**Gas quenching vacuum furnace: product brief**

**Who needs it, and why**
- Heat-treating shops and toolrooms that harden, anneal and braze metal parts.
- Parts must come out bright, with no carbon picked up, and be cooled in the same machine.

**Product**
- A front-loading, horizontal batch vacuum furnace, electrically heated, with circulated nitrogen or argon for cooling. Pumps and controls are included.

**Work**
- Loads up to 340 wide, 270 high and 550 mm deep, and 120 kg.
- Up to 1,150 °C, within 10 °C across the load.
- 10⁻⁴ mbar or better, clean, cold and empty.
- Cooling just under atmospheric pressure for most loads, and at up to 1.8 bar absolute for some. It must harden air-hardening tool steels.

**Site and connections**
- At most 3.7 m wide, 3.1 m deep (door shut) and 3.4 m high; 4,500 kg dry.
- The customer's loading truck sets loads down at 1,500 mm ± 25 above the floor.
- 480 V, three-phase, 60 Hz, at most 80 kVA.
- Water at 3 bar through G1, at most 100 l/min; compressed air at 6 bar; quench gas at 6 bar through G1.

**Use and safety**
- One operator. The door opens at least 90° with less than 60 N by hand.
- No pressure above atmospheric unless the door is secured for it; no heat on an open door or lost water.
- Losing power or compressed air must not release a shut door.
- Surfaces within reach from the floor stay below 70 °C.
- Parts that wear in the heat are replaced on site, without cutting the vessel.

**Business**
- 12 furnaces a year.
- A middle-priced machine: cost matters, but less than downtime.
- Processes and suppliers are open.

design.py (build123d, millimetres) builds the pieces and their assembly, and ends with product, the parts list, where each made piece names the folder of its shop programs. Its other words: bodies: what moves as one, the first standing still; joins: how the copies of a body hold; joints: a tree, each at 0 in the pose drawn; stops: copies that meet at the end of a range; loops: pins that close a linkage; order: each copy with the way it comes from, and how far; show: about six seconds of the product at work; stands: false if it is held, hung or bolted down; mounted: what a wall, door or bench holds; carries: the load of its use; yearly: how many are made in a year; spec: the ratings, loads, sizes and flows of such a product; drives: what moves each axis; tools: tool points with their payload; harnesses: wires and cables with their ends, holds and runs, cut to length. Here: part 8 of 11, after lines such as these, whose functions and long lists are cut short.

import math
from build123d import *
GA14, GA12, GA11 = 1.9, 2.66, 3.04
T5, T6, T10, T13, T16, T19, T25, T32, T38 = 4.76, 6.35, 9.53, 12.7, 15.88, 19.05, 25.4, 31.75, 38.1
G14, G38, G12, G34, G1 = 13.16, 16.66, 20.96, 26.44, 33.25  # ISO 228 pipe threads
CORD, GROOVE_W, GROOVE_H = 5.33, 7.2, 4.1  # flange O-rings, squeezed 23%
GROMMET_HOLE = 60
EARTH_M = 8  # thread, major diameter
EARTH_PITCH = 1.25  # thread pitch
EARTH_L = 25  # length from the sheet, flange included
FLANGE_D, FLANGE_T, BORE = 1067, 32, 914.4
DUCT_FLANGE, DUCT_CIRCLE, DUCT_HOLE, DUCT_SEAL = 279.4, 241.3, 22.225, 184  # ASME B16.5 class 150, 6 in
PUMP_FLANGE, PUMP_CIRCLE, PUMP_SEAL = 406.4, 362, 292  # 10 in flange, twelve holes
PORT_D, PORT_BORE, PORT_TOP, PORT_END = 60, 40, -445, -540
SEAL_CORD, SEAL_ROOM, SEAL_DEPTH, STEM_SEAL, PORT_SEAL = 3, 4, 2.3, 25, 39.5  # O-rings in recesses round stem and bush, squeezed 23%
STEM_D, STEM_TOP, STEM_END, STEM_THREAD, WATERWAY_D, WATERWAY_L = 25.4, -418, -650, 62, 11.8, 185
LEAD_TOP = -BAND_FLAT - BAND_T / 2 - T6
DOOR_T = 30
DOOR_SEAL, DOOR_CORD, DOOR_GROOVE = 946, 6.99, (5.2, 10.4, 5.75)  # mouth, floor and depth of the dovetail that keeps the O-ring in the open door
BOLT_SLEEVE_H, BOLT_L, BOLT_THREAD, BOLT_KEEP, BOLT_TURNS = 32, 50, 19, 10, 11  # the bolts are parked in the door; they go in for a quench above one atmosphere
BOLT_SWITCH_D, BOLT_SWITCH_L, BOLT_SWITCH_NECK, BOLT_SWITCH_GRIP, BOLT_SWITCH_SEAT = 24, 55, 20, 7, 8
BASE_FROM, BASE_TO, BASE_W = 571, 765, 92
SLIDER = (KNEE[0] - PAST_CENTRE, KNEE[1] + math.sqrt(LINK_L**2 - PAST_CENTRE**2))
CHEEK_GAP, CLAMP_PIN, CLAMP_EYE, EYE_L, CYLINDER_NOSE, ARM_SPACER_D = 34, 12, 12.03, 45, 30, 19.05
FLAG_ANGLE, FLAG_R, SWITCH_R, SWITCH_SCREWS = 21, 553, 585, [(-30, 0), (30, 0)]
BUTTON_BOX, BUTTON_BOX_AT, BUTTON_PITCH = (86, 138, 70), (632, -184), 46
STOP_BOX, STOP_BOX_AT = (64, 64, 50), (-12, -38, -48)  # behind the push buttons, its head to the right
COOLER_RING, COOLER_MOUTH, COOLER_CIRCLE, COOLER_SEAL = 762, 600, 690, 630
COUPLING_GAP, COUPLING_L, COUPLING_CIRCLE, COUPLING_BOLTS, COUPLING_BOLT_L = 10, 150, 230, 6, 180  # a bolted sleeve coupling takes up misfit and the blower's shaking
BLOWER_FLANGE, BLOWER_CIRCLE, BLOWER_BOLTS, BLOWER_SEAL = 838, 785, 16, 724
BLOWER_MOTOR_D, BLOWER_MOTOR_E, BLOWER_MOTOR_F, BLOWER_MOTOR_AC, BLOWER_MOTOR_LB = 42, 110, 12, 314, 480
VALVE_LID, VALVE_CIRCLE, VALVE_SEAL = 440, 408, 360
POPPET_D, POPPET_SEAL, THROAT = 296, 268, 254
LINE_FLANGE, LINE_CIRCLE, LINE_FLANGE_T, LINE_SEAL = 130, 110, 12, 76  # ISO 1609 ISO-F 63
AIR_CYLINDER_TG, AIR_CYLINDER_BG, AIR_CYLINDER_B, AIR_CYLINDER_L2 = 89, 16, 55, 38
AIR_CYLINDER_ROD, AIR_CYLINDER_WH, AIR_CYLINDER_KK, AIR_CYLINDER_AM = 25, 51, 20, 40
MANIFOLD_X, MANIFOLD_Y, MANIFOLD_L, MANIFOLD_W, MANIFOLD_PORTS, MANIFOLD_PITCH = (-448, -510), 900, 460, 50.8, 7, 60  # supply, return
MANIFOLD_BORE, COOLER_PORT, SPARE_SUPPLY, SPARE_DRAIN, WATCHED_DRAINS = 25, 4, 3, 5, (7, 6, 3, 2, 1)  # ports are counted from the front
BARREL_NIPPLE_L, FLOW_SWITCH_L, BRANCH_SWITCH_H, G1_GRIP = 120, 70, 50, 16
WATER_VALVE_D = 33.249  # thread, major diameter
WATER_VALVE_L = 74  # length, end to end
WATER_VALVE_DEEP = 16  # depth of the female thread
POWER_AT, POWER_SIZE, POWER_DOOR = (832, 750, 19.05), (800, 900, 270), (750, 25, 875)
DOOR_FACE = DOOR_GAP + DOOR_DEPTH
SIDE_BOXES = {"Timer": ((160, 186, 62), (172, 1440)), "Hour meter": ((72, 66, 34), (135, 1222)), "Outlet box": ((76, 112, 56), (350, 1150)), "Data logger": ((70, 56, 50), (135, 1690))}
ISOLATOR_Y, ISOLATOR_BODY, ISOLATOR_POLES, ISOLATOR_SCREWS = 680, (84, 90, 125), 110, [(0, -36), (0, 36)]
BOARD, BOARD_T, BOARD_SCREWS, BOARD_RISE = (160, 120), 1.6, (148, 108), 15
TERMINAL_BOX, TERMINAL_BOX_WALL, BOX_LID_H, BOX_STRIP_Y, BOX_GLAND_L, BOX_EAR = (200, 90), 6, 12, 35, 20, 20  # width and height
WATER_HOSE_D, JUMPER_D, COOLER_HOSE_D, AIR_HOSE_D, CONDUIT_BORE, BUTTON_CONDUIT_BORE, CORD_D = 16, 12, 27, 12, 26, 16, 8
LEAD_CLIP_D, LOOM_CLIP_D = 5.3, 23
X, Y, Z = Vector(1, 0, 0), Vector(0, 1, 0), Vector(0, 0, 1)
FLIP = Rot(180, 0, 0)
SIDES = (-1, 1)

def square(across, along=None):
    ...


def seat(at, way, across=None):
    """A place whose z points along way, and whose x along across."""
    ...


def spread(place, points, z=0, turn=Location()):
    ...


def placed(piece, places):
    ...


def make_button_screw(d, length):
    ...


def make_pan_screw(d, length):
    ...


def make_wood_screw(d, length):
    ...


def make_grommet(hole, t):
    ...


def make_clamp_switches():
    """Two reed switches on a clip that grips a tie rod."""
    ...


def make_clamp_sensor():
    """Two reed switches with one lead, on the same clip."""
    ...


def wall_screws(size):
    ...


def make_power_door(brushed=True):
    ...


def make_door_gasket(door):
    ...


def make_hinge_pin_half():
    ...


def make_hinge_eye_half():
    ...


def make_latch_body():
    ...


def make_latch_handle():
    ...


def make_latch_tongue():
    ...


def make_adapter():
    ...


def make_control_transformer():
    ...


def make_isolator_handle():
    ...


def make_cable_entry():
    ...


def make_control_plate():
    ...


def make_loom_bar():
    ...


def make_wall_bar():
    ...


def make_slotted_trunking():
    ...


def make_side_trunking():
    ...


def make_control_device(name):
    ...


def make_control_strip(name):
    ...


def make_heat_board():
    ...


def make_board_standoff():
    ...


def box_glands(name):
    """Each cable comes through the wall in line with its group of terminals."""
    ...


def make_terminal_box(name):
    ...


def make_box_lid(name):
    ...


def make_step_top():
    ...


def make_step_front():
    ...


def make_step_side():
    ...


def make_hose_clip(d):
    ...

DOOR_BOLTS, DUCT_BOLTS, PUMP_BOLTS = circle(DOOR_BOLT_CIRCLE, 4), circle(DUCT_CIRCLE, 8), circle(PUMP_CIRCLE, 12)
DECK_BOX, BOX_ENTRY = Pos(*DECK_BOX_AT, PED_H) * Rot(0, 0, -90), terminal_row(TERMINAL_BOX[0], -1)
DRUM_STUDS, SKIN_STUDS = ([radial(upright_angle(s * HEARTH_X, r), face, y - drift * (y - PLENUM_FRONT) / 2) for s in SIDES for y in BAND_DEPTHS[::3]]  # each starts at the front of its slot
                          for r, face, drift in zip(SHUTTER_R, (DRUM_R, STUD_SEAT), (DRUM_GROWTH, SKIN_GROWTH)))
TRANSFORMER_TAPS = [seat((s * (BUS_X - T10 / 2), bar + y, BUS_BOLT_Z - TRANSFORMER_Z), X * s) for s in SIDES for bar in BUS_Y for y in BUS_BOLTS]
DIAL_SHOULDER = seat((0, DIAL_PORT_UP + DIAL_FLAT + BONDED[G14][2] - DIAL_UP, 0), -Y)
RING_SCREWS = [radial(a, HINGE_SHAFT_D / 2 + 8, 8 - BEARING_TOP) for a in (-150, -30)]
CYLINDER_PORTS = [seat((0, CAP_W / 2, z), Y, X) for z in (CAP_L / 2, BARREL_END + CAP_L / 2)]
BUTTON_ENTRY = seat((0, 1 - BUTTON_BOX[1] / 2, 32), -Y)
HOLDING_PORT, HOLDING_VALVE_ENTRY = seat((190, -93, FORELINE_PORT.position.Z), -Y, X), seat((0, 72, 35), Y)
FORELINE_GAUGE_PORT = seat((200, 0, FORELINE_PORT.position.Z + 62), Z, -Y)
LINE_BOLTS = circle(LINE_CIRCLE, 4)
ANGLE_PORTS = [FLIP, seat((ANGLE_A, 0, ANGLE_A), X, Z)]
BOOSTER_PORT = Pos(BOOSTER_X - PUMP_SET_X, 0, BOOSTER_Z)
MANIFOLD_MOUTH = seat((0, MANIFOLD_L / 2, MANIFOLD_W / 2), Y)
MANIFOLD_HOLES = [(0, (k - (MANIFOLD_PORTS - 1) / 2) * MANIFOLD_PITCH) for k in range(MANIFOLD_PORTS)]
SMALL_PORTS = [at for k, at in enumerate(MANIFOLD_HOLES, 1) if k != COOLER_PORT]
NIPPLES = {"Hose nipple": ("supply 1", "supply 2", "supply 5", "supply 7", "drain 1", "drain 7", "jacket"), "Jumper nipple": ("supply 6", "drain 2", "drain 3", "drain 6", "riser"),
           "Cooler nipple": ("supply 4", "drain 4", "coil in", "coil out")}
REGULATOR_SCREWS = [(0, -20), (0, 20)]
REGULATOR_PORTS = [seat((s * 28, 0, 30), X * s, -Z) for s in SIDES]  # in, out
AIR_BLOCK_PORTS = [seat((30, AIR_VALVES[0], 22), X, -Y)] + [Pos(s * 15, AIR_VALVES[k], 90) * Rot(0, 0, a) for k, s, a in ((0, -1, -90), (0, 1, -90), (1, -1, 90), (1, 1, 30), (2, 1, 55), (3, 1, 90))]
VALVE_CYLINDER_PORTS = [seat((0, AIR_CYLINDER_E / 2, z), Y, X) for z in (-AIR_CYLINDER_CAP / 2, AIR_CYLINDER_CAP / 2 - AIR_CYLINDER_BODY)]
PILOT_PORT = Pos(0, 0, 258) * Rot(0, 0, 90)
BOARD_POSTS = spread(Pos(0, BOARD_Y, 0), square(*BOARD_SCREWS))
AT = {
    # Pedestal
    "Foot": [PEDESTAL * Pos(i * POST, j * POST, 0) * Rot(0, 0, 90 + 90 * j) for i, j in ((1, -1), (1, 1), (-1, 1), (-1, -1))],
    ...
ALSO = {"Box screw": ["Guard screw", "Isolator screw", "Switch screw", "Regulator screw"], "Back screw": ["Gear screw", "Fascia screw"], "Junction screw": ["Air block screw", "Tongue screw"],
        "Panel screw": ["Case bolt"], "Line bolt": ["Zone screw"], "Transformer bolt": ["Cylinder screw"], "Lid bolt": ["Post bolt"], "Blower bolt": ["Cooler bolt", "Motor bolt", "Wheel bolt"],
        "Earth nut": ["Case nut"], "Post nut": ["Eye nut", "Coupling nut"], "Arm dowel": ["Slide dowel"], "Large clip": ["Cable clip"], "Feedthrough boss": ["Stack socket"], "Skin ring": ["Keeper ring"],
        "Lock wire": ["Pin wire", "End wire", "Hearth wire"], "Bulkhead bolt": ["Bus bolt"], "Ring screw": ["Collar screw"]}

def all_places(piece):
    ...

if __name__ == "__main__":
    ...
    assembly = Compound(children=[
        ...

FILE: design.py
        *placed(make_isolator_handle(), AT["Isolator handle"]),  # Isolator handle
        *placed(make_cable_entry(), AT["Cable entry"]),  # Cable entry
        *placed(make_power_door(), AT["Power door"]),  # Power door
        *placed(make_door_gasket(POWER_DOOR), AT["Power gasket"]),  # Power gasket
        *placed(make_control_transformer(), AT["Control transformer"]),  # Control transformer
        *placed(make_pan_screw(4.8, 13), all_places("Back screw")),  # Back screw
        *placed(make_hinge_pin_half(), AT["Hinge pin half"]),  # Hinge pin half
        *placed(make_hinge_eye_half(), AT["Hinge eye half"]),  # Hinge eye half
        *placed(make_latch_body(), AT["Latch body"]),  # Latch body
        *placed(make_latch_handle(), AT["Latch handle"]),  # Latch handle
        *placed(make_latch_tongue(), AT["Latch tongue"]),  # Latch tongue
        *placed(make_step_front(), AT["Step front"]),  # Step front
        *placed(make_step_side(), AT["Step side"]),  # Step side
        *placed(make_step_top(), AT["Step top"]),  # Step top
        *placed(make_wood_screw(4, 40), AT["Step screw"]),  # Step screw
        *placed(make_control_plate(), AT["Control plate"]),  # Control plate
        *placed(make_loom_bar(), AT["Loom bar"]),  # Loom bar
        *placed(make_loom_bar(), AT["Cable bar"]),  # Cable bar
        *placed(make_wall_bar(), AT["Wall bar"]),  # Wall bar
        *placed(make_slotted_trunking(), AT["Slotted trunking"]),  # Slotted trunking
        *placed(make_side_trunking(), AT["Side trunking"]),  # Side trunking
        *placed(make_control_device("Logic controller"), AT["Logic controller"]),  # Logic controller
        *placed(make_control_device("Extension module"), AT["Extension module"]),  # Extension module
        *placed(make_control_device("Safety relay"), AT["Safety relay"]),  # Safety relay
        *placed(make_control_device("DC supply"), AT["DC supply"]),  # DC supply
        *placed(make_control_device("Branch breaker"), AT["Branch breaker"]),  # Branch breaker
        *placed(make_control_device("Outlet breaker"), AT["Outlet breaker"]),  # Outlet breaker
        *placed(make_control_strip("Upper strip"), AT["Upper strip"]),  # Upper strip
        *placed(make_control_strip("Lower strip"), AT["Lower strip"]),  # Lower strip
        *placed(make_heat_board(), AT["Heat board"]),  # Heat board
        *placed(make_board_standoff(), AT["Board standoff"]),  # Board standoff
        *placed(make_button_screw(4, 8), AT["Board screw"]),  # Board screw
        *placed(make_grommet(GROMMET_HOLE, GA14), AT["Floor grommet"]),  # Floor grommet
        *placed(make_adapter(), AT["Logger adapter"]),  # Logger adapter
        *placed(make_box_lid("Junction box"), AT["Junction lid"]),  # Junction lid
        *placed(make_terminal_box("Deck box"), AT["Deck box"]),  # Deck box
        *placed(make_box_lid("Deck box"), AT["Deck box lid"]),  # Deck box lid
        *placed(make_clamp_switches(), AT["Clamp switches"]),  # Clamp switches
        *placed(make_clamp_sensor(), AT["Clamp sensor"]),  # Clamp sensor
        *placed(make_hose_clip(AIR_HOSE_D), AT["Small clip"]),  # Small clip
        *placed(make_hose_clip(WATER_HOSE_D), all_places("Large clip")),  # Large clip
        *placed(make_hose_clip(LOOM_CLIP_D), AT["Loom clip"]),  # Loom clip
        *placed(make_hose_clip(LEAD_CLIP_D), AT["Lead clip"]),  # Lead clip
    ])


# ---- The product
def made(folder, material, finish, *threads, **more):
    return {"folder": folder, "material": material, "finish": finish, **({"threads": list(threads)} if threads else {}), **more}


def bought(name, material=None, finish=None, grams=None, *threads, **more):
    given = {"material": material, "finish": finish, "grams": grams, "threads": list(threads)}
    return {"bought": name, **{key: value for key, value in given.items() if value}, **more}


def thread(male, d, pitch, z0, z1, place=Location()):
    return {"male": male, "d": d, "pitch": pitch, "from": point(place, 0, 0, z0), "to": point(place, 0, 0, z1)}


def tapped(d, pitch, depth, places):
    return [thread(False, d, pitch, 0, -depth, place) for place in places]


def point(place, x=0, y=0, z=0):
    return [round(v, 3) for v in (place * Pos(x, y, z)).position]


def heading(place, way=Z):
    return [round(v, 6) + 0.0 for v in (place * Pos(way)).position - place.position]


def names(use, *numbers):
    uses = next(([piece, *others] for piece, others in ALSO.items() if use in others), [use])
    before = sum(len(AT[other]) for other in uses[:uses.index(use)])
    return [f"{uses[0]}-{before + k}" for k in numbers or range(1, len(AT[use]) + 1)]


def every(*pieces):
    return [name for piece in pieces for name in names(piece)]


def share(piece, k, of):
    """The numbers of the copies that belong to the k-th of so many like units."""
    count = len(AT[piece]) // of
    return range((k - 1) * count + 1, k * count + 1)


def put(piece, way, travel, *numbers):
    return [{"put": names(piece, *numbers), "from": list(way), "travel": travel}]


def unit(pieces, way, travel, number=1):
    return [{"put": [f"{piece}-{number}" for piece in pieces], "from": list(way), "travel": travel}]


def fit(piece, travel, *numbers, way=Z):
    """Steps that bring each copy in along its own axis."""
    steps = {}
    for k in numbers or range(1, len(AT[piece]) + 1):
        steps.setdefault(tuple(heading(AT[piece][k - 1], way)), []).extend(names(piece, k))
    return [{"put": copies, "from": list(along), "travel": travel} for along, copies in steps.items()]


def each(piece, travel, *numbers, way=Z, aside=0):
    """The same, one copy at a time; it may come from so far along its own x first."""
    steps = []
    for k in numbers or range(1, len(AT[piece]) + 1):
        place = AT[piece][k - 1]
        steps += [{"put": names(piece, k), "path": [heading(place, way * travel), heading(place, X * aside)]}] if aside else fit(piece, travel, k, way=way)
    return steps


def threaded(piece, *numbers):
    return [{"put": names(piece, *numbers), "in_place": "threaded"}]


def group(name, way, travel, *steps):
    return [{"group": name, "steps": sum(steps, [])}, {"put": ["@" + name], "from": list(way), "travel": travel}]


def join(kind, base, *pieces):
    """Joins each copy of the pieces to the copy of base that it belongs to."""
    bases = names(base) if base in AT else [base]
    lots = [names(piece) if piece in AT else [piece] for piece in pieces]
    return [[copy, bases[k * len(bases) // len(lot)], kind] for lot in lots for k, copy in enumerate(lot)]


def weld(base, *pieces):
    return join("weld", base, *pieces)


def joint(name, kind, on, moves, at, axis, span=None, **more):
    return {"name": name, "type": kind, "on": on, "moves": moves, "at": list(at), "axis": list(axis), **({"range": list(span)} if span else {}), **more}


def stop(name, at, a, b):
    return {"joint": name, "at": at, "between": [a, b]}


STEEL, SHEET, VESSEL, SHAFT = "mild steel S235", "steel DC01", "pressure vessel steel P355", "steel C45"
SS, MOLY, ALUMINA = "stainless steel 304", "molybdenum", "ceramic Al2O3"
GREY, CREAM, PUTTY, BLUE = "#9b9fa4 paint", "#d8bc7c paint", "#aaa596 paint", "#27508a paint"
BLACK, ZINC, DULL, WHITE = "blackened steel", "zinc steel", "molybdenum", "white ceramic"
MALE, FEMALE = True, False
CLAMP_CYLINDER = "tie-rod air cylinder 63 x 63.5, magnetic piston, nose M30x1.5, 1870 N at 6 bar"
BOLT_SWITCH = "flush inductive switch M8x1, 24 V, range 1.5, for wiring in series, with swivel head, mounting bush M20 and lock nut"
METERING_VALVE = "vacuum needle metering valve G1/2, seat 1.2, with friction-held micrometer knob"
STOP_UNIT = "emergency stop station, latching head 40, two break contacts 24 V"
SLEEVE_COUPLING = "bolted sleeve coupling for pipe 165.1, six bolts M12, FKM wedge gaskets, full vacuum to 10 bar"
BLOWER_MOTOR = "vacuum-duty IEC flange motor 160L B5, two poles, 18.5 kW, 3540 rpm, 480 V, air over, class H, PFPE grease, unpainted"

PIECES = {
    # Pedestal
    "Foot": made("foot", STEEL, GREY),
    "Leg": made("leg", STEEL, GREY),
    "Top rail": made("top_rail", STEEL, GREY),
    "Low rail": made("low_rail", STEEL, GREY),
    "Bearer": made("bearer", STEEL, GREY),
    "Deck": made("deck", STEEL, GREY),
    "Saddle": made("saddle", STEEL, GREY),
    "Panel": made("panel", SHEET, GREY),
    "Panel screw": bought("ISO7380 M8x16"),
    "Saddle cover": made("saddle_cover", SHEET, GREY),
    "Deck grommet": bought("rubber grommet for a hole of 60 in plate 6.35", "rubber EPDM", "black rubber", 15),
    "Earth stud": bought("weld stud M8 x 25, ISO 13918 PT, steel 4.8, copper plated", STEEL, "copper plated steel", 8.14, thread(MALE, EARTH_M, EARTH_PITCH, 2, EARTH_L)),
    "Earth nut": bought("ISO4032 M8", finish="brass"),
    # Chamber
    "Chamber flange": made("chamber_flange", VESSEL, "bright steel", *tapped(20, 2.5, FLANGE_T, spread(Pos(), DOOR_BOLTS))),
    "Chamber shell": made("chamber_shell", VESSEL, "dark grey paint"),
    "Inner rear head": made("inner_rear_head", VESSEL, "dark grey paint"),

    "Jacket baffle": made("jacket_baffle", STEEL, "steel"),
    "Water jacket": made("water_jacket", VESSEL, GREY),
    "Outer rear head": made("outer_rear_head", VESSEL, GREY),
    "Hot gas port": made("hot_gas_port", SS, "stainless"),
    "Cold gas port": made("cold_gas_port", STEEL, GREY),
    "Pump port": made("pump_port", STEEL, GREY),
    "Pump port flange": made("pump_port_flange", VESSEL, GREY),
    "Power port": made("power_port", STEEL, GREY, thread(MALE, PORT_D, 2, PORT_END, PORT_END + 28)),
    "Port boss": made("port_boss", STEEL, GREY, thread(FEMALE, G12, 1.814, 0, -17)),
    "Water boss": made("water_boss", STEEL, GREY),
    "Vent stack": made("vent_stack", STEEL, GREY),
    "Relief valve": bought("vacuum-tight relief valve G1, set at 1.2 bar", "brass", GREY, 900, thread(MALE, G1, 2.309, 0, -G1_GRIP - 2)),
    "Feedthrough boss": made("feedthrough_boss", STEEL, GREY, thread(FEMALE, G1, 2.309, 0, -16)),
    "Work feedthrough": bought("vacuum thermocouple feedthrough G1, six pairs type K, ceramic jacks inside, jack panel outside", "stainless steel and ceramic", "stainless", 750, thread(MALE, G1, 2.309, 0, -G1_GRIP - 2)),
    "Port seal": bought("bonded seal G1/2, stainless ring with FKM lip", SS, "stainless", 4),
    "Large port seal": bought("bonded seal G1, stainless ring with FKM lip", SS, "stainless", 11),
    "Water riser": made("water_riser", STEEL, GREY),
    "Riser cap": made("riser_cap", STEEL, GREY),
    "Lifting lug": made("lifting_lug", STEEL, GREY),
    "Zone rail": made("zone_rail", SS, "stainless"),
    "Hearth socket": made("hearth_socket", SS, "stainless"),
    "Junction pad": made("junction_pad", STEEL, GREY),
    "Junction box": bought("terminal box 398 x 200 x 90, IP65, 72 terminals, 18 glands", "aluminium and PA6 V0", GREY, 3050, *tapped(40, 1.5, TERMINAL_BOX_WALL, [BOX_ENTRY])),
    "Junction screw": bought("ISO4762 M6x12"),
    "Thermocouple": bought("type S thermocouple, alumina sheath 8 x 240, vacuum gland G1/2", "alumina and stainless steel", "aluminium", 420, thread(MALE, G12, 1.814, 0, -14)),
    "Rough vacuum gauge": bought("thermocouple vacuum gauge tube G1/2", "stainless steel", "stainless", 150, thread(MALE, G12, 1.814, 0, -14)),
    "Cold cathode gauge": bought("cold cathode vacuum gauge G1/2, 24 V 2 W", "stainless steel", "stainless", 700, thread(MALE, G12, 1.814, 0, -14)),
    "Pressure switch": bought("vacuum-tight pressure switch G1/2, -1 to 2 bar, three set points, 24 V", "stainless steel", "stainless", 250, thread(MALE, G12, 1.814, 0, -14)),
    "Gas valve": bought("vacuum solenoid valve G1/2, 24 V 10 W", "brass", "brass", 650, thread(MALE, G12, 1.814, 0, -14), thread(FEMALE, G12, 1.814, 66, 50)),
    "Metering valve": bought(METERING_VALVE, "brass", "brass", 330, thread(MALE, G12, 1.814, 0, -14)),
    "Metering knob": bought(METERING_VALVE, "aluminium", "black anodised aluminium", 30),
    # Hot zone
    "Support drum": made("support_drum", SS, "stainless"),
    "Hot face shield": made("hot_face_shield", MOLY, DULL),
    "Second shield": made("second_shield", MOLY, DULL),
    "Third shield": made("third_shield", SS, "stainless"),
    "Fourth shield": made("fourth_shield", SS, "stainless"),
    "Fifth shield": made("fifth_shield", SS, "stainless"),
    "Plenum skin": made("plenum_skin", SS, "stainless"),
    "Plenum front ring": made("plenum_front_ring", SS, "stainless"),
    "Plenum collar": made("plenum_collar", SS, "stainless"),
    "Plenum rim": made("plenum_rim", SS, "stainless"),
    "Plenum rear ring": made("plenum_rear_ring", SS, "stainless"),
    "Skin ring": made("skin_ring", SS, "stainless"),
    "Plenum seal ring": made("plenum_seal_ring", SS, "stainless"),
    "Drum shutter": made("drum_shutter", MOLY, DULL),
    "Skin shutter": made("skin_shutter", MOLY, DULL),
    "Probe shutter": made("probe_shutter", MOLY, DULL),
    "Shutter stud": made("shutter_stud", SS, "stainless"),
    "Gas spigot": made("gas_spigot", SS, "stainless"),
    "Spigot ring": made("spigot_ring", SS, "stainless"),
    "Ear screw": bought("DIN 923 slotted shoulder screw M8, shoulder 11 x 5, A2", SS, "stainless", 18, thread(MALE, 8, 1.25, 0, -11)),
    "Shield pin": made("shield_pin", MOLY, DULL),
    "End pin": made("end_pin", MOLY, DULL),
    "Gas nozzle": made("gas_nozzle", MOLY, DULL),
    "Support rod": made("support_rod", MOLY, DULL),
    "Lock wire": made("lock_wire", MOLY, DULL),
    "Nozzle wire": made("nozzle_wire", MOLY, DULL),
    "Support sleeve": made("support_sleeve", ALUMINA, WHITE),
    "Support bead": made("support_bead", ALUMINA, WHITE),
    "Heating band": made("heating_band", MOLY, DULL),
    "Band bar": made("band_bar", MOLY, DULL),
    "Band nut": bought("molybdenum nut M10", MOLY, DULL, 13, thread(FEMALE, 10, 1.5, 0, 8.4)),
    "Backing plate": made("backing_plate", SS, "stainless"),
    "End face middle": made("end_face_middle", MOLY, DULL),
    "End face side": made("end_face_side", MOLY, DULL),
    "Second end shield": made("second_end_shield", MOLY, DULL),
    "Steel end shield": made("steel_end_shield", SS, "stainless"),
    "Spacer hoop": made("spacer_hoop", MOLY, DULL),
    "Rear standoff": made("rear_standoff", SS, "stainless"),
    "Door standoff": made("door_standoff", SS, "stainless"),
    "Pack screw": bought("DIN 923 slotted shoulder screw M8, shoulder 11 x 2.5, A2", SS, "stainless", 16, thread(MALE, 8, 1.25, 0, -11)),
    "Hearth post": made("hearth_post", MOLY, DULL),
    "Hearth rail": made("hearth_rail", MOLY, DULL),
    "Hearth pin": made("hearth_pin", MOLY, DULL),
    # Power terminals
    "Terminal bush": made("terminal_bush", "PTFE", "white plastic"),
    "Terminal seal": bought(f"ORING {PORT_SEAL}x{SEAL_CORD}", "rubber FKM"),
    "Stem seal": bought(f"ORING {STEM_SEAL}x{SEAL_CORD}", "rubber FKM"),
    "Terminal stem": made("terminal_stem", "copper", "copper", thread(FEMALE, 16, 2, STEM_TOP, STEM_TOP - 22), thread(MALE, 24, 3, STEM_END, STEM_END + 66)),
    "Terminal post": made("terminal_post", MOLY, DULL, thread(MALE, 16, 2, STEM_TOP, STEM_TOP - 20), thread(MALE, 10, 1.5, LEAD_TOP + 8, LEAD_TOP + 40)),
    "Terminal sleeve": made("terminal_sleeve", ALUMINA, WHITE),
    "Gland nut": made("gland_nut", "phenolic laminate", "brown plastic", thread(FEMALE, PORT_D, 2, PORT_END + 22, PORT_END - 6)),
    "Bus nut": bought("ISO4035 M24", finish="brass"),
    "Bus link": bought("flexible laminated copper link 80 x 9.5 x 400 with press-welded ends, 1500 A", "copper", "copper", 2730),
    "Water union": bought("coaxial water union G1/4 with dip tube 178, tails for hose 8", "brass", "brass", 195, thread(MALE, G14, 1.337, 0, -11)),
    "Transformer": bought("variable reactance transformer 25 kVA in Scott connection, three-phase 480 V to two phases of 9.2 V 1360 A, water-cooled", "electrical steel and copper", "dark grey paint", 230000, *tapped(12, 1.75, T19, TRANSFORMER_TAPS)),
    "Transformer bolt": bought("ISO4017 M10x25"),
    # Door
    "Door flange": made("door_flange", VESSEL, GREY, *tapped(20, 2.5, BOLT_KEEP, spread(Pos(), DOOR_BOLTS, DOOR_T))),
    "Door inner head": made("door_inner_head", VESSEL, "dark grey paint"),
    "Door outer head": made("door_outer_head", VESSEL, GREY),
    "Door seal": bought(f"ORING {DOOR_SEAL}x{DOOR_CORD}", "rubber FKM"),
    "Door lug": made("door_lug", STEEL, GREY),
    "Lug bush": made("lug_bush", "phosphor bronze", "bronze"),
    "Dial port": made("dial_port", STEEL, GREY),
    "Door gauge": bought("compound gauge 120, -1 to 2 bar, G1/4 below", "stainless steel", "chrome", 600, thread(MALE, G14, 1.337, 0, 13, DIAL_SHOULDER)),
    "Gauge seal": bought("bonded seal G1/4, stainless ring with FKM lip", SS, "stainless", 2),
    "Door gauge dial": bought("compound gauge 120, -1 to 2 bar, G1/4 below", "aluminium", "white paint", 30),
    "Door gauge pointer": bought("compound gauge 120, -1 to 2 bar, G1/4 below", "aluminium", "black paint", 1),
    "Bolt sleeve": made("bolt_sleeve", STEEL, "dark grey paint"),
    "Door bolt": bought("captive socket screw M20 x 50, 10.9, waisted", "alloy steel 42CrMo4", BLACK, 190, thread(MALE, 20, 2.5, BOLT_THREAD - BOLT_L, -BOLT_L)),
    "Bolt switch": bought(BOLT_SWITCH, "stainless steel and PBT", "stainless", 125, thread(MALE, 20, 2.5, 0, -BOLT_SWITCH_GRIP)),
    "Handle post": made("handle_post", STEEL, GREY),
    "Handle grip": made("handle_grip", "phenolic laminate", "#5e2a26 plastic"),
    "Handle screw": bought("ISO7380 M6x20"),
    "Door flag": made("door_flag", STEEL, GREY),
    "Switch bracket": made("switch_bracket", STEEL, GREY),
    "Door switch": bought("inductive door interlock switch 24 V, range 15", "PBT", "#6f8f9c plastic", 180, *tapped(5, 0.8, 10, spread(Pos(), SWITCH_SCREWS, 0, FLIP))),
    # Hinge
    "Upper hinge plate": made("upper_hinge_plate", STEEL, GREY),
    "Lower hinge plate": made("lower_hinge_plate", STEEL, GREY),
    "Door stop": made("door_stop", "structural steel S355", GREY),
    "Door buffer": bought("polyurethane buffer sleeve 38 x 25 x 38, 90 Shore A", "polyurethane rubber", "black rubber", 29),
    "Bearing housing": bought("four-bolt flange ball bearing unit, size 208, bore 40, with flingers and grub screws", "cast iron", GREY, 1280),
    "Bearing outer ring": bought("four-bolt flange ball bearing unit, size 208, bore 40, with flingers and grub screws", "bearing steel 100Cr6 with rubber seals", "bright steel", 341),
    "Bearing inner ring": bought("four-bolt flange ball bearing unit, size 208, bore 40, with flingers and grub screws", "bearing steel 100Cr6", "bright steel", 279, *tapped(8, 1.25, 8, RING_SCREWS)),
    "Bearing bolt": bought("ISO4017 M14x40", finish=GREY),
    "Ring screw": bought("ISO4026 M8x8"),
    "Hinge shaft": made("hinge_shaft", SHAFT, "bright steel"),
    "Hinge tube": made("hinge_tube", STEEL, GREY),
    "Hinge dowel": bought("ISO2338 10x55"),
    "Arm skin": made("arm_skin", STEEL, GREY),
    "Arm rib": made("arm_rib", STEEL, GREY),
    "Arm back": made("arm_back", STEEL, GREY),
    "Arm end": made("arm_end", STEEL, GREY),
    "Name plate": made("name_plate", "aluminium 5052-H32", "#ddd6d4 paint"),
    "Thrust washer": made("thrust_washer", "phosphor bronze", "bronze"),
    "Pivot pin": made("pivot_pin", SHAFT, ZINC),
    "Pivot collar": made("pivot_collar", STEEL, GREY),
    "Steady pin": made("steady_pin", SHAFT, ZINC),
    "Steady collar": made("steady_collar", STEEL, GREY),
    # Clamps
    "Clamp bracket": made("clamp_bracket", STEEL, GREY),
    "Bracket gusset": made("bracket_gusset", STEEL, GREY),
    "Clamp base": made("clamp_base", STEEL, BLACK),
    "Clamp cheek": made("clamp_cheek", "wear steel 450 HB", BLACK),
    "Clamp end": made("clamp_end", STEEL, BLACK),
    "Clamp screw": bought("ISO4762 M8x25", finish=ZINC),
    "Clamp arm": made("clamp_arm", "alloy steel 42CrMo4", ZINC),
    "Toggle link": made("toggle_link", "alloy steel 42CrMo4", ZINC),
    "Arm spacer": made("arm_spacer", "phosphor bronze", "bronze"),
    "Rod eye": made("rod_eye", SHAFT, ZINC),
    "Arm dowel": bought("hardened dowel pin 12 m6 x 55, ISO 8734", "bearing steel 100Cr6", "bright steel", 48),
    "Knee dowel": bought("hardened dowel pin 12 m6 x 32, ISO 8734", "bearing steel 100Cr6", "bright steel", 28),
    "Track roller": bought("yoke track roller 12 x 26 x 10 with self-lubricating plain bearing", "bearing steel 100Cr6 and PTFE", "bright steel", 31),
    "Clamp spindle": bought("ISO4017 M10x45"),
    "Spindle nut": bought("ISO4032 M10"),
    "Clamp cylinder": bought(CLAMP_CYLINDER, "aluminium", "black anodised", 900, thread(MALE, CYLINDER_NOSE, 1.5, 0, -T13), *tapped(G14, 1.337, 12, CYLINDER_PORTS)),
    "Clamp barrel": bought(CLAMP_CYLINDER, "aluminium", "anodised aluminium", 120),
    "Clamp piston": bought(CLAMP_CYLINDER, "chromed steel C45", "chrome", 400, thread(MALE, 12, 1.25, SLIDER[0] + EYE_L - BASE_TO, SLIDER[0] + EYE_L - BASE_TO - 18)),
    "Air tee": bought("push-in branch tee G1/4 for tube 12", "brass", "nickel", 45, thread(MALE, G14, 1.337, 0, -8)),
    "Air elbow": bought("push-in elbow G1/4 for tube 12", "brass", "nickel", 35, thread(MALE, G14, 1.337, 0, -8)),
    "Clamp guard": made("clamp_guard", SHEET, "#f26a10 paint", inside="black paint"),
    "Button plate": made("button_plate", STEEL, GREY),
    "Button box": bought("push-button station, two buttons 24 V", "aluminium", "#74787a paint", 650, *tapped(5, 0.8, 12, spread(Pos(), wall_screws(BUTTON_BOX), 0, FLIP)), *tapped(25, 1.5, 12, [BUTTON_ENTRY])),
    "Button bezel": bought("push-button station, two buttons 24 V", "zinc", "chrome", 60),
    "Button cap": bought("push-button station, two buttons 24 V", "PA6", "black plastic", 4),
    "Stop bracket": made("stop_bracket", STEEL, GREY),
    "Stop box": bought(STOP_UNIT, "PC V0", "yellow plastic", 130, *tapped(5, 0.8, 12, spread(Pos(), wall_screws(STOP_BOX), 0, FLIP))),
    "Stop head": bought(STOP_UNIT, "PA6", "red plastic", 25),
    "Button gland": bought("conduit fitting M25 for conduit 20", "PA6", "black plastic", 20, thread(MALE, 25, 1.5, 0, -10)),
    # Gas cooler and ducts
    "Cooler shell": made("cooler_shell", VESSEL, GREY),
    "Cooler head": made("cooler_head", VESSEL, GREY),
    "Cooler band": made("cooler_band", STEEL, GREY),
    "Cooler inlet": made("cooler_inlet", STEEL, GREY),
    "Cooler outlet": made("cooler_outlet", STEEL, GREY),
    "Cooler ring": made("cooler_ring", VESSEL, GREY),
    "Cooler partition": made("cooler_partition", STEEL, "steel"),
    "Cooler cover": made("cooler_cover", VESSEL, GREY),
    "Cooler seal": bought(f"ORING {COOLER_SEAL}x{CORD}", "rubber FKM"),
    "Fin pack": made("fin_pack", "copper", "copper"),
    "Hairpin": made("hairpin", "copper", "copper"),
    "Water box gasket": made("water_box_gasket", "rubber EPDM", "black rubber"),
    "Water box": made("water_box", STEEL, GREY),
    "Water box screw": bought("ISO4762 M10x55"),
    "Cooler post": made("cooler_post", STEEL, GREY),
    "Cooler foot": made("cooler_foot", STEEL, GREY),
    "Post pad": made("post_pad", STEEL, GREY),
    "Post nut": bought("ISO4032 M12"),
    "Grooved flange": made("grooved_flange", VESSEL, GREY),
    "Elbow flange": made("elbow_flange", SS, "stainless"),
    "Duct flange": made("duct_flange", VESSEL, GREY),
    "Duct seal": bought(f"ORING {DUCT_SEAL}x{CORD}", "rubber FKM"),
    "Duct bolt": bought("ISO4017 M20x70"),
    "Duct nut": bought("ISO4032 M20"),
    "Elbow stub": made("elbow_stub", SS, "stainless"),
    "Hot elbow": bought("butt-weld elbow 165.1 x 6.35, long radius, stainless", SS, "stainless", 10200),
    "Back channel": made("back_channel", SS, "stainless"),
    "Side channel": made("side_channel", SS, "stainless"),
    "Duct elbow": bought("butt-weld elbow 165.1 x 6.35, long radius", STEEL, GREY, 10100),
    "Cross duct": made("cross_duct", STEEL, GREY),
    "Down duct": made("down_duct", STEEL, GREY),
    "Return stub": made("return_stub", STEEL, GREY),
    "Return duct": made("return_duct", STEEL, GREY),
    "Coupling sleeve": bought(SLEEVE_COUPLING, STEEL, GREY, 4800),
    "Coupling gasket": bought(SLEEVE_COUPLING, "rubber FKM", "black rubber", 200),
    "Coupling follower": bought(SLEEVE_COUPLING, "ductile iron", GREY, 4200),
    "Coupling bolt": bought(f"ISO4017 M12x{COUPLING_BOLT_L}"),
    "Gas riser": made("gas_riser", STEEL, "#77766e paint"),
    "Backfill valve": bought("weld-end gas backfill valve, inlet G1, pilot 24 V 10 W", SS, "stainless", 3400),
    # Blower
    "Blower foot": made("blower_foot", STEEL, GREY),
    "Blower saddle": made("blower_saddle", STEEL, GREY),
    "Blower drum": made("blower_drum", VESSEL, GREY),
    "Blower head": made("blower_head", VESSEL, GREY),
    "Blower flange": made("blower_flange", VESSEL, GREY),
    "Outlet neck": made("outlet_neck", STEEL, GREY),
    "Outlet pipe": made("outlet_pipe", STEEL, GREY),
    "Outlet reducer": bought("butt-weld concentric reducer 215.9 x 165.1 x 6.35", STEEL, GREY, 4700),
    "Outlet nozzle": made("outlet_nozzle", STEEL, GREY),
    "Motor port": made("motor_port", STEEL, GREY),
    "Port cover": made("port_cover", STEEL, GREY),
    "Motor feedthrough": bought("sealed power feedthrough G1, three poles 600 V 40 A, with terminal box", "stainless steel and ceramic", GREY, 1400, thread(MALE, G1, 2.309, 0, -18)),
    "Bulkhead ring": made("bulkhead_ring", STEEL, "steel"),
    "Bulkhead": made("bulkhead", STEEL, "steel"),
    "Bulkhead bolt": bought("ISO4017 M12x35"),
    "Blower motor housing": bought(BLOWER_MOTOR, "cast iron", "steel", 128000),
    "Blower motor shaft": bought(BLOWER_MOTOR, SHAFT, "steel", 7000, thread(FEMALE, 16, 2, BLOWER_MOTOR_E, BLOWER_MOTOR_E - 36)),
    "Wheel hub": made("wheel_hub", "structural steel S355", "steel"),
    "Hub cap": made("hub_cap", "structural steel S355", "steel"),
    "Wheel disc": made("wheel_disc", "structural steel S355", "steel"),
    "Wheel blade": made("wheel_blade", "structural steel S355", "steel"),
    "Wheel shroud": made("wheel_shroud", "structural steel S355", "steel"),
    "Blower cover": made("blower_cover", VESSEL, GREY),
    "Blower seal": bought(f"ORING {BLOWER_SEAL}x{CORD}", "rubber FKM"),
    "Blower bolt": bought("ISO4017 M16x40"),
    "Inlet ring": made("inlet_ring", STEEL, "steel"),
    "Suction box": made("suction_box", VESSEL, GREY),
    "Suction end": made("suction_end", VESSEL, GREY),
    "Suction nozzle": made("suction_nozzle", STEEL, GREY),
    # Main valve and pumps
    "Valve body": made("valve_body", VESSEL, GREY),
    "Valve neck": made("valve_neck", STEEL, GREY),
    "Valve neck flange": made("valve_neck_flange", VESSEL, GREY),
    "Valve seat": made("valve_seat", VESSEL, GREY),
    "Valve top flange": made("valve_top_flange", VESSEL, GREY),
    "Valve lid": made("valve_lid", VESSEL, GREY),
    "Lid seal": bought(f"ORING {VALVE_SEAL}x{CORD}", "rubber FKM"),
    "Lid bolt": bought("ISO4017 M12x40"),
    "Stem housing": made("stem_housing", STEEL, GREY),
    "Rod seal": bought("ORING 24.5x3", "rubber FKM"),
    "Valve cylinder": bought("ISO 15552 air cylinder 100 x 300 with two reed switches, 4712 N at 6 bar", "aluminium", "anodised aluminium", 5100, *tapped(10, 1.5, AIR_CYLINDER_BG, spread(Pos(), square(AIR_CYLINDER_TG))), *tapped(G14, 1.337, 14, VALVE_CYLINDER_PORTS)),
    "Valve cylinder rod": bought("ISO 15552 air cylinder 100 x 300 with two reed switches, 4712 N at 6 bar", "chromed steel C45", "chrome", 2130, thread(MALE, 20, 1.5, AIR_CYLINDER_WH, AIR_CYLINDER_WH + AIR_CYLINDER_AM)),
    "Valve stem": made("valve_stem", SS, "stainless"),
    "Valve disc": made("valve_disc", SS, "stainless"),
    "Disc seal": bought(f"ORING {POPPET_SEAL}x{CORD}", "rubber FKM"),
    "Door relief valve": bought("weld-end vacuum-tight relief valve DN 65, set at 0.05 bar, with blocking coil 24 V 3 W", SS, "stainless", 4200),
    "Safety valve": bought("weld-end vacuum-tight spring safety valve DN 65, seat 60, set at 1.2 bar", SS, "stainless", 4000),
    "Pump seal": bought(f"ORING {PUMP_SEAL}x{CORD}", "rubber FKM"),
    "Neck bolt": bought("ISO4017 M20x50"),
    "Diffusion pump": bought("oil diffusion pump 10 in, 4000 l/s, heater 480 V 5.1 kW with cut-out and ready thermostat 24 V", "stainless steel and copper", "stainless", 68000, *tapped(G12, 1.814, 16, [HOLDING_PORT, FORELINE_GAUGE_PORT])),
    "Pump bolt": bought("ISO4017 M20x35"),
    "Roughing stub": made("roughing_stub", STEEL, GREY),
    "Line flange": made("line_flange", STEEL, GREY),
    "Roughing tee": made("roughing_tee", STEEL, GREY),
    "Branch stub": made("branch_stub", STEEL, GREY),
    "Line bellows": bought("weld-end vacuum bellows DN 63 x 160", SS, "stainless", 750),
    "Roughing branch": made("roughing_branch", STEEL, GREY),
    "Angle valve": bought("vacuum angle valve ISO-F 63 with spring-return air cylinder 63 x 25", "aluminium", "anodised aluminium", 3600, *tapped(G14, 1.337, 14, [PILOT_PORT]), *tapped(8, 1.25, 14, [p for port in ANGLE_PORTS for p in spread(port, LINE_BOLTS)])),
    "Angle poppet": bought("vacuum angle valve ISO-F 63 with spring-return air cylinder 63 x 25", SS, "stainless", 700),
    "Line seal": bought(f"ORING {LINE_SEAL}x{CORD}", "rubber FKM"),
    "Line bolt": bought("ISO4017 M8x25", finish="stainless"),
    "Piston pump": bought("pump set: rotary piston pump 250 m3/h 5.5 kW with booster 680 m3/h 2.2 kW, 480 V", "cast iron", BLUE, 435000),
    "Pump motor": bought("pump set: rotary piston pump 250 m3/h 5.5 kW with booster 680 m3/h 2.2 kW, 480 V", "cast iron", "#1c2a66 paint", 55000),
    "Booster": bought("pump set: rotary piston pump 250 m3/h 5.5 kW with booster 680 m3/h 2.2 kW, 480 V", "cast iron", BLUE, 125000, *tapped(8, 1.25, 14, spread(BOOSTER_PORT, LINE_BOLTS))),
    "Holding pump": bought("two-stage vane holding pump 10 m3/h, hose nozzles 19, 480 V 370 W", "aluminium and cast iron", "grey paint", 24850),
    "Holding valve": bought("vacuum solenoid valve G1/2 with hose nozzle 19, 24 V 10 W", "brass", "brass", 700, thread(MALE, G12, 1.814, 0, -14)),
    # Water and air
    "Water manifold": made("water_manifold", SS, "stainless", *tapped(G1, 2.309, 20, [MANIFOLD_MOUTH]), *tapped(G38, 1.337, 13, spread(Pos(), SMALL_PORTS, MANIFOLD_W)),
                           *tapped(G34, 1.814, 13, [Pos(*MANIFOLD_HOLES[COOLER_PORT - 1], MANIFOLD_W)])),
    "Barrel nipple": bought("barrel nipple G1 x 120", SS, "stainless", 350, thread(MALE, G1, 2.309, 0, 20), thread(MALE, G1, 2.309, BARREL_NIPPLE_L, BARREL_NIPPLE_L - 20)),
    "Water valve body": bought("ball valve G1, female, lever, DN 25, 30 bar", "brass", "nickel", 420, *tapped(WATER_VALVE_D, 2.309, WATER_VALVE_DEEP, [seat(X * s * WATER_VALVE_L / 2, X * s) for s in SIDES])),
    "Water valve handle": bought("ball valve G1, female, lever, DN 25, 30 bar", "steel", "red", 120),
    "Flow switch": bought("paddle flow switch G1, 70 l/min, reed contact 24 V, for wiring in series", "brass", "brass", 620, thread(MALE, G1, 2.309, 0, -G1_GRIP), thread(FEMALE, G1, 2.309, FLOW_SWITCH_L, FLOW_SWITCH_L - G1_GRIP)),
    "Branch switch": bought("flow switch G3/8 with throttle, 3 to 15 l/min, reed contact 24 V, for wiring in series", "brass", "brass", 260, thread(MALE, G38, 1.337, 0, -10),
                            thread(FEMALE, G38, 1.337, BRANCH_SWITCH_H, BRANCH_SWITCH_H - 12)),
    "Hose elbow": bought("hose elbow G3/8 with crimp sleeve for hose of bore 12", "brass", "nickel", 80, thread(MALE, G38, 1.337, 0, -10)),
    "Jumper elbow": bought("hose elbow G3/8 with crimp sleeve for hose of bore 8", "brass", "nickel", 75, thread(MALE, G38, 1.337, 0, -10)),
    "Hose nipple": bought("hose nipple G3/8 with crimp sleeve for hose of bore 12", "brass", "brass", 55, thread(MALE, G38, 1.337, 0, -10)),
    "Jumper nipple": bought("hose nipple G3/8 with crimp sleeve for hose of bore 8", "brass", "brass", 50, thread(MALE, G38, 1.337, 0, -10)),
    "Cooler nipple": bought("hose nipple G3/4 with crimp sleeve for hose of bore 19", "brass", "brass", 150, thread(MALE, G34, 1.814, 0, -12)),
    "Water plug": bought("screw plug G3/8", "steel", GREY, 35, thread(MALE, G38, 1.337, 0, -10)),
    "Regulator bracket": made("regulator_bracket", STEEL, GREY),
    "Air regulator": bought("air filter regulator G1/4 with dump valve and gauge, 0 to 10 bar", "aluminium", "dark grey paint", 480, *tapped(G14, 1.337, 14, [Pos(0, 0, 60), *REGULATOR_PORTS]), *tapped(5, 0.8, 10, spread(Pos(), REGULATOR_SCREWS, 0, FLIP))),
    "Air gauge": bought("air filter regulator G1/4 with dump valve and gauge, 0 to 10 bar", "steel", "chrome", 110, thread(MALE, G14, 1.337, -35, -46)),
    "Air gauge dial": bought("air filter regulator G1/4 with dump valve and gauge, 0 to 10 bar", "aluminium", "white paint", 8),
    "Air gauge pointer": bought("air filter regulator G1/4 with dump valve and gauge, 0 to 10 bar", "aluminium", "black paint", 1),
    "Air valve block": bought("air valve block, one 5/3 valve with exhaust centre and three 5/2 valves, five coils 24 V 2 W, ports G1/4", "aluminium", "anodised aluminium", 1650, *tapped(G14, 1.337, 14, AIR_BLOCK_PORTS)),
    # Cabinets
    "Control foot": made("control_foot", STEEL, CREAM),
    "Control bottom": made("control_bottom", SHEET, CREAM),
    "Control shell": made("control_shell", SHEET, CREAM),
    "Control top": made("control_top", SHEET, CREAM),
    "Control back": made("control_back", SHEET, CREAM),
    "Control door": made("control_door", SHEET, CREAM),
    "Control gasket": bought("self-adhesive foam strip 12 x 19, 4.5 m", "foam", "black foam", 120),
    "Console": made("console", SHEET, CREAM),
    "Console cheek": made("console_cheek", SHEET, CREAM),
    "Fascia": made("fascia", "aluminium 5052-H32", "black paint"),
    "Badge": made("badge", "aluminium 5052-H32", "#e9d9a8 paint"),
    "Vacuum controller": bought("vacuum gauge controller, three channels, four set-point relays, 120 V 20 W", "PC-ABS V0", "#3a5f96 plastic", 1400),
    "Vacuum controller display": bought("vacuum gauge controller, three channels, four set-point relays, 120 V 20 W", "PC", "#15251c plastic", 15),
    "Vacuum controller retainer": bought("vacuum gauge controller, three channels, four set-point relays, 120 V 20 W", "PA6", "black plastic", 30),
    "Operator panel": bought("operator panel 6 in with keypad, 24 V 20 W", "PC-ABS V0", "black plastic", 1600),
    "Operator panel display": bought("operator panel 6 in with keypad, 24 V 20 W", "PC", "#7f84e6 plastic", 15),
    "Operator panel retainer": bought("operator panel 6 in with keypad, 24 V 20 W", "PA6", "black plastic", 30),
    "Programmer": bought("temperature programmer 144 x 144, type S, 120 V 25 W", "PC-ABS V0", "#45453f plastic", 1500),
    "Programmer display": bought("temperature programmer 144 x 144, type S, 120 V 25 W", "PC", "#1d1d1b plastic", 15),
    "Programmer retainer": bought("temperature programmer 144 x 144, type S, 120 V 25 W", "PA6", "black plastic", 30),
    "Limit controller": bought("overtemperature controller 96 x 96, type S, 120 V 10 W", "PC-ABS V0", "#45453f plastic", 500),
    "Limit controller display": bought("overtemperature controller 96 x 96, type S, 120 V 10 W", "PC", "#151515 plastic", 15),
    "Limit controller retainer": bought("overtemperature controller 96 x 96, type S, 120 V 10 W", "PA6", "black plastic", 30),
    "Panel meter": bought("moving-coil panel meter 92 x 72, 0 to 10 V", "PC-ABS V0", "black plastic", 150),
    "Panel meter display": bought("moving-coil panel meter 92 x 72, 0 to 10 V", "PC", "white plastic", 15),
    "Panel meter retainer": bought("moving-coil panel meter 92 x 72, 0 to 10 V", "PA6", "black plastic", 30),
    "Recorder": bought("paperless recorder 144 x 144, six channels, 120 V 30 W", "PC-ABS V0", "#c4c4c6 plastic", 2200),
    "Recorder display": bought("paperless recorder 144 x 144, six channels, 120 V 30 W", "PC", "#9cc9d8 plastic", 15),
    "Recorder retainer": bought("paperless recorder 144 x 144, six channels, 120 V 30 W", "PA6", "black plastic", 30),
    "Sounder": bought("panel sounder 22, 24 V", "PA6", "black plastic", 30, thread(MALE, 22, 1.5, 0, -40)),
    "Stop button": bought("emergency stop button 22, two break contacts", "PA6", "red plastic", 70, thread(MALE, 22, 1.5, 0, -50)),
    "Panel nut": bought("panel nut M22x1.5", "brass", "nickel", 12, thread(FEMALE, 22, 1.5, 0, 5)),
    "Timer": bought("dial timer 120 V", "ABS V0", "#d5d0cb plastic", 900, *tapped(5, 0.8, 12, spread(Pos(), wall_screws(SIDE_BOXES["Timer"][0]), 0, FLIP))),
    "Hour meter": bought("surface hour meter 120 V", "ABS V0", "black plastic", 120, *tapped(5, 0.8, 12, spread(Pos(), wall_screws(SIDE_BOXES["Hour meter"][0]), 0, FLIP))),
    "Outlet box": bought("duplex outlet box 120 V 15 A", "ABS V0", "#85837e paint", 350, *tapped(5, 0.8, 12, spread(Pos(), wall_screws(SIDE_BOXES["Outlet box"][0]), 0, FLIP))),
    "Data logger": bought("room temperature and humidity logger, 5 V", "ABS V0", "white plastic", 110, *tapped(5, 0.8, 12, spread(Pos(), wall_screws(SIDE_BOXES["Data logger"][0]), 0, FLIP))),
    "Timer knob": bought("dial timer 120 V", "ABS", "#3a2626 plastic", 25),
    "Box screw": bought("ISO7380 M5x12"),
    "Eye bolt": bought("lifting eye bolt M12, DIN 580", "steel", CREAM, 180, thread(MALE, 12, 1.75, 0, -20)),
    "Conduit gland": bought("conduit fitting M40 for conduit 32", "zinc", ZINC, 140, thread(MALE, 40, 1.5, 0, -10)),
    "Conduit nut": bought("lock nut M40x1.5", "brass", "nickel", 25, thread(FEMALE, 40, 1.5, 0, 5)),
    "Cord gland": bought("cable gland M16", "PA6", "black plastic", 8, thread(MALE, 16, 1.5, 0, -10)),
    "Cord nut": bought("lock nut M16x1.5", "brass", "nickel", 8, thread(FEMALE, 16, 1.5, 0, 5)),
    "Power foot": made("power_foot", STEEL, PUTTY),
    "Power bottom": made("power_bottom", SHEET, PUTTY),
    "Power shell": made("power_shell", SHEET, PUTTY),
    "Power top": made("power_top", SHEET, PUTTY),
    "Power back": made("power_back", SHEET, PUTTY),
    "Power plate": made("power_plate", SHEET, PUTTY),
    "Tie bar": made("tie_bar", SHEET, PUTTY),
    "Hat rail": bought("top-hat rail 35 x 7.5 x 460, IEC 60715", "steel", ZINC, 170),
    "End stop": bought("screw-on end clip for rail 35", "PA6", "grey plastic", 9),
    "Feeder block": bought("distribution terminal block 3-pole 125 A 600 V, 23 ways", "PA6-GF30 V0", "light grey plastic", 1400),
    "Heater breaker": bought("circuit breaker 3-pole D40 480 V", "PA6-GF30 V0", "light grey plastic", 380),
    "Blower breaker": bought("motor circuit breaker 3-pole 24 to 32 A 480 V", "PA6-GF30 V0", "light grey plastic", 420),
    "Pump breaker": bought("electronic motor circuit breaker 3-pole 1 to 12 A 480 V", "PA6-GF30 V0", "light grey plastic", 390),
    "Control breaker": bought("circuit breaker 2-pole D10 480 V", "PA6-GF30 V0", "light grey plastic", 250),
    "Large contactor": bought("contactor 3-pole 50 A 480 V, coil 24 V DC", "PA6-GF30 V0", "light grey plastic", 850),
    "Small contactor": bought("contactor 3-pole 12 A 480 V, coil 24 V DC", "PA6-GF30 V0", "light grey plastic", 330),
    "Soft starter": bought("soft starter 3-pole 38 A 480 V with bypass, ramp 0 to 20 s, control 24 V DC", "PA6-GF30 V0", "light grey plastic", 700),
    "Terminal strip": bought("assembled rail terminal strip 10 mm2 57 A, 21 through and 9 earth terminals with a screw-on clip at each end", "PA6 V0", "grey plastic", 750),
    "Isolator": bought("panel-mounted isolator switch 3-pole 100 A 600 V with earth terminal, lockable", "PA6-GF30 V0", "dark grey plastic", 720, *tapped(5, 0.8, 12, spread(Pos(), ISOLATOR_SCREWS, -GA14))),
    "Isolator handle": bought("panel-mounted isolator switch 3-pole 100 A 600 V with earth terminal, lockable", "PA6", "red plastic", 55),
    "Cable entry": bought("push-in multiple cable grommet for a cut-out of 40 x 420", "rubber EPDM", "black rubber", 170),
    "Power door": made("power_door", SHEET, PUTTY),
    "Power gasket": bought("self-adhesive foam strip 12 x 19, 3.1 m", "foam", "black foam", 85),
    "Control transformer": bought("enclosed control transformer 3 kVA, 480 V to 120 V, secondary fuse 16 A", "electrical steel and copper", "black paint", 32000),
    "Back screw": bought("TAPPING 4.8x13"),
    "Hinge pin half": bought("weld-on hinge 14 x 60", STEEL, "dark grey paint", 55),
    "Hinge eye half": bought("weld-on hinge 14 x 60", STEEL, "dark grey paint", 35),
    "Latch body": bought("quarter-turn cabinet latch with key-locking lever handle", "zinc", "chrome", 110, thread(MALE, 22, 1.5, 0, -18)),
    "Latch handle": bought("quarter-turn cabinet latch with key-locking lever handle", "zinc", "chrome", 190, thread(FEMALE, 6, 1, -DOOR_FACE - GA14, -10)),
    "Latch tongue": bought("latch tongue 49", STEEL, ZINC, 35),
    # Step
    "Step front": made("step_front", "plywood", "#e3bb10 paint"),
    "Step side": made("step_side", "plywood", "#e3bb10 paint"),
    "Step top": made("step_top", "plywood", "#968a7e paint"),
    "Step screw": bought("WOOD 4x40"),
    # Control gear
    "Control plate": made("control_plate", SHEET, CREAM, *tapped(4, 0.7, GA14, BOARD_POSTS)),
    "Loom bar": made("loom_bar", SHEET, CREAM),
    "Cable bar": made("loom_bar", SHEET, GREY),
    "Wall bar": made("wall_bar", SHEET, CREAM),
    "Slotted trunking": bought("self-adhesive slotted wiring duct 60 x 60 x 504 with cover", "PVC", "grey plastic", 230),
    "Side trunking": bought("self-adhesive wiring duct 60 x 60 x 620 with cover", "PVC", "grey plastic", 300),
    "Logic controller": bought("PLC CPU, 14 in, 10 out, RS-485, 110 wide, 24 V 12 W", "PC V0", "light grey plastic", 415),
    "Extension module": bought("PLC input and output module, 16 in, 8 out in two groups, 70 wide, 24 V", "PC V0", "light grey plastic", 300),
    "Safety relay": bought("two-channel safety relay with monitored reset, 45 wide, 24 V, contacts 6 A", "PC V0", "yellow plastic", 320),
    "DC supply": bought("rail power supply 120 V to 24 V 10 A, 240 W", "aluminium", "aluminium", 900),
    "Branch breaker": bought("circuit breaker 1-pole C6 230 V", "PA6-GF30 V0", "light grey plastic", 120),
    "Outlet breaker": bought("circuit breaker 1-pole C10 230 V", "PA6-GF30 V0", "light grey plastic", 120),
    "Upper strip": bought("assembled rail terminal strip 2.5 mm2 24 A, 50 terminals with jumper bars and a screw-on clip at each end", "PA6 V0", "grey plastic", 430),
    "Lower strip": bought("assembled rail terminal strip 2.5 mm2 24 A, 43 terminals with jumper bars and a screw-on clip at each end", "PA6 V0", "grey plastic", 370),
    "Heat board": made("heat_board", "FR4", "green plastic"),
    "Board standoff": bought("hexagon spacer M4 x 15 with stud, nickel plated brass", "brass", "nickel", 5, thread(MALE, 4, 0.7, 0, -8), thread(FEMALE, 4, 0.7, BOARD_RISE, BOARD_RISE - 9)),
    "Board screw": bought("ISO7380 M4x8"),
    "Floor grommet": bought("rubber grommet for a hole of 60", "rubber EPDM", "black rubber", 12),
    "Logger adapter": bought("plug-in adapter 120 V to 5 V 1 A with its lead", "PC V0", "white plastic", 30),
    "Junction lid": bought("terminal box 398 x 200 x 90, IP65, 72 terminals, 18 glands", "aluminium", GREY, 1020),
    "Deck box": bought("terminal box 180 x 200 x 90, IP65, 30 terminals, 6 glands", "aluminium and PA6 V0", GREY, 1600, *tapped(25, 1.5, TERMINAL_BOX_WALL, [box_glands("Deck box")["buttons"]])),
    "Deck box lid": bought("terminal box 180 x 200 x 90, IP65, 30 terminals, 6 glands", "aluminium", GREY, 480),

    "Clamp switches": bought("two reed switches 24 V on a screw-on clip for tie rod 8", "PA6", "black plastic", 40),
    "Clamp sensor": bought("two reed switches 24 V with one lead, on a screw-on clip for tie rod 8", "PA6", "black plastic", 45),
    # Hose clips
    "Small clip": bought("weld-on hose clip 12", STEEL, GREY, 12),
    "Large clip": bought("weld-on hose and cable clip 16", STEEL, GREY, 14),
    "Loom clip": bought("weld-on cable clip 23", STEEL, GREY, 18),
    "Lead clip": bought("weld-on cable clip 5", STEEL, GREY, 10),
}

BODIES, JOINS, JOINTS, STOPS, LOOPS, DRIVES, ORDER = {"frame": []}, [], [], [], [], [], []


# Pedestal and chamber: MIG fillets outside, TIG seams on the vacuum side
JOINS += weld("Leg", "Foot", "Top rail", "Low rail") + weld("Deck", "Top rail", "Saddle") + weld("Low rail-1", "Bearer") + weld("Low rail-3", "Bearer")
JOINS += weld("Low rail-2", "Earth stud-1") + weld("Deck", "Water manifold", "Regulator bracket", "Cable bar-3")
JOINS += [[f"{rail}-{k % 4 + 1}", f"Leg-{k}", "weld"] for rail in ("Top rail", "Low rail") for k in (1, 2, 3, 4)]
JOINS += weld("Chamber shell", "Chamber flange", "Inner rear head", "Jacket baffle", "Hot gas port", "Cold gas port", "Power port", "Port boss", "Feedthrough boss", "Vent stack", "Zone rail", "Hearth socket")
JOINS += weld("Water jacket", "Chamber flange", "Outer rear head", "Hot gas port", "Cold gas port", "Power port", "Port boss", "Feedthrough boss", "Vent stack", "Water riser", "Water boss-1", "Water boss-4",
              "Lifting lug-1", "Lifting lug-2", "Junction pad", "Cable bar-1", "Cable bar-2", "Saddle")
JOINS += weld("Pump port", "Inner rear head", "Outer rear head", "Pump port flange") + weld("Water riser", "Riser cap") + weld("Vent stack", "Stack socket")
JOINS += weld("Hot gas port", "Grooved flange-1") + weld("Cold gas port", "Grooved flange-5")
ON_MANIFOLDS = {piece: sum(name.startswith(("supply", "drain")) for name in outlets) for piece, outlets in NIPPLES.items()}
ORDER += [put("Foot", Z, 50), put("Leg", Z, 100), fit("Low rail", 150, way=X), put("Bearer", Z, 800), fit("Top rail", 150, way=X), put("Deck", Z, 50), put("Saddle", Z, 50),
          put("Water manifold", Z, 50), put("Regulator bracket", Z, 50), fit("Cable bar", 40, 3), fit("Earth stud", 30, 1), fit("Earth nut", 30, 1), each("Cable clip", 30, 1, 2, 3, 4, 5), fit("Deck grommet", 20), fit("Water plug", 20, 2, 3),
          fit("Flow switch", 30), each("Branch switch", 20), *[fit(piece, 20, *range(1, ON_MANIFOLDS[piece] + 1)) for piece in NIPPLES], fit("Barrel nipple", 30), unit(("Water valve body", "Water valve handle"), Y, 30)]
ORDER += [group("chamber", Z, 400, put("Chamber flange", -Y, 50), put("Chamber shell", Y, 50), put("Zone rail", -Y, 900), put("Hearth socket", -Y, 700), put("Inner rear head", Y, 50),
                put("Jacket baffle", X, 400, 1, 2), put("Jacket baffle", -X, 400, 3, 4), put("Pump port", Y, 60), put("Water jacket", Y, 1400), put("Outer rear head", Y, 350),
                put("Pump port flange", Y, 50), put("Hot gas port", Z, 250), put("Grooved flange", Z, 50, 1), put("Cold gas port", -X, 200), put("Grooved flange", -X, 50, 5),
                put("Power port", -Z, 120), fit("Port boss", 90), fit("Feedthrough boss", 90), fit("Water boss", 60, 1, 4), put("Vent stack", Z, 250), put("Stack socket", Z, 30), put("Water riser", Z, 250), put("Riser cap", -X, 30),
                put("Lifting lug", Z, 60, 1, 2), fit("Junction pad", 60), fit("Cable bar", 40, 1, 2), put("Cooler post", Z, 200), put("Post pad", Z, 50, 1),
                put("Upper hinge plate", -X, 200), put("Lower hinge plate", -X, 200), put("Door stop", -Z, 60), each("Lead clip", 12, 3, 4, 5, 6, 7),
                fit("Clamp bracket", 100, way=X), fit("Bracket gusset", 100, way=X), each("Lead clip", 12, 8, 9), put("Switch bracket", Y, 50), put("Button plate", Y, 50), put("Stop bracket", Y, 50)),
          fit("Junction box", 30), fit("Junction screw", 30, 1, 2)]

# Hot zone
JOINS += weld("Support drum", "Plenum front ring") + weld("Plenum collar", "Plenum front ring", "Plenum rim")
JOINS += weld("Plenum skin", "Skin ring", "Keeper ring", "Plenum rear ring") + weld("Plenum rear ring", "Rear standoff")
ON_DRUM, IN_SKIN = range(1, len(DRUM_STUDS) + 1), range(len(DRUM_STUDS) + 1, len(AT["Shutter stud"]) + 1)
JOINS += weld("Support drum", *names("Shutter stud", *ON_DRUM)) + weld("Plenum skin", *names("Shutter stud", *IN_SKIN))  # by TIG, through the sheet
JOINS += weld("Gas spigot", *names("Spigot ring", 1, 2)) + weld("Duct flange-3", "Spigot ring-3") + join("rests", "Grooved flange-5", "Spigot ring-2")
JOINS += join("linked", "Support rod", "Lock wire") + join("linked", "Shield pin", "Pin wire") + join("linked", "End pin", "End wire") + join("linked", "Nozzle wire", "Gas nozzle")
JOINS += join("linked", "Hearth post", "Hearth pin") + join("linked", "Hearth pin", "Hearth wire") + join("rests", "Hearth socket", "Hearth post")  # the hearth lifts out
JOINS += join("rests", "Terminal stem", "Terminal sleeve")  # it stands on the stem, round the post and under the band's bar
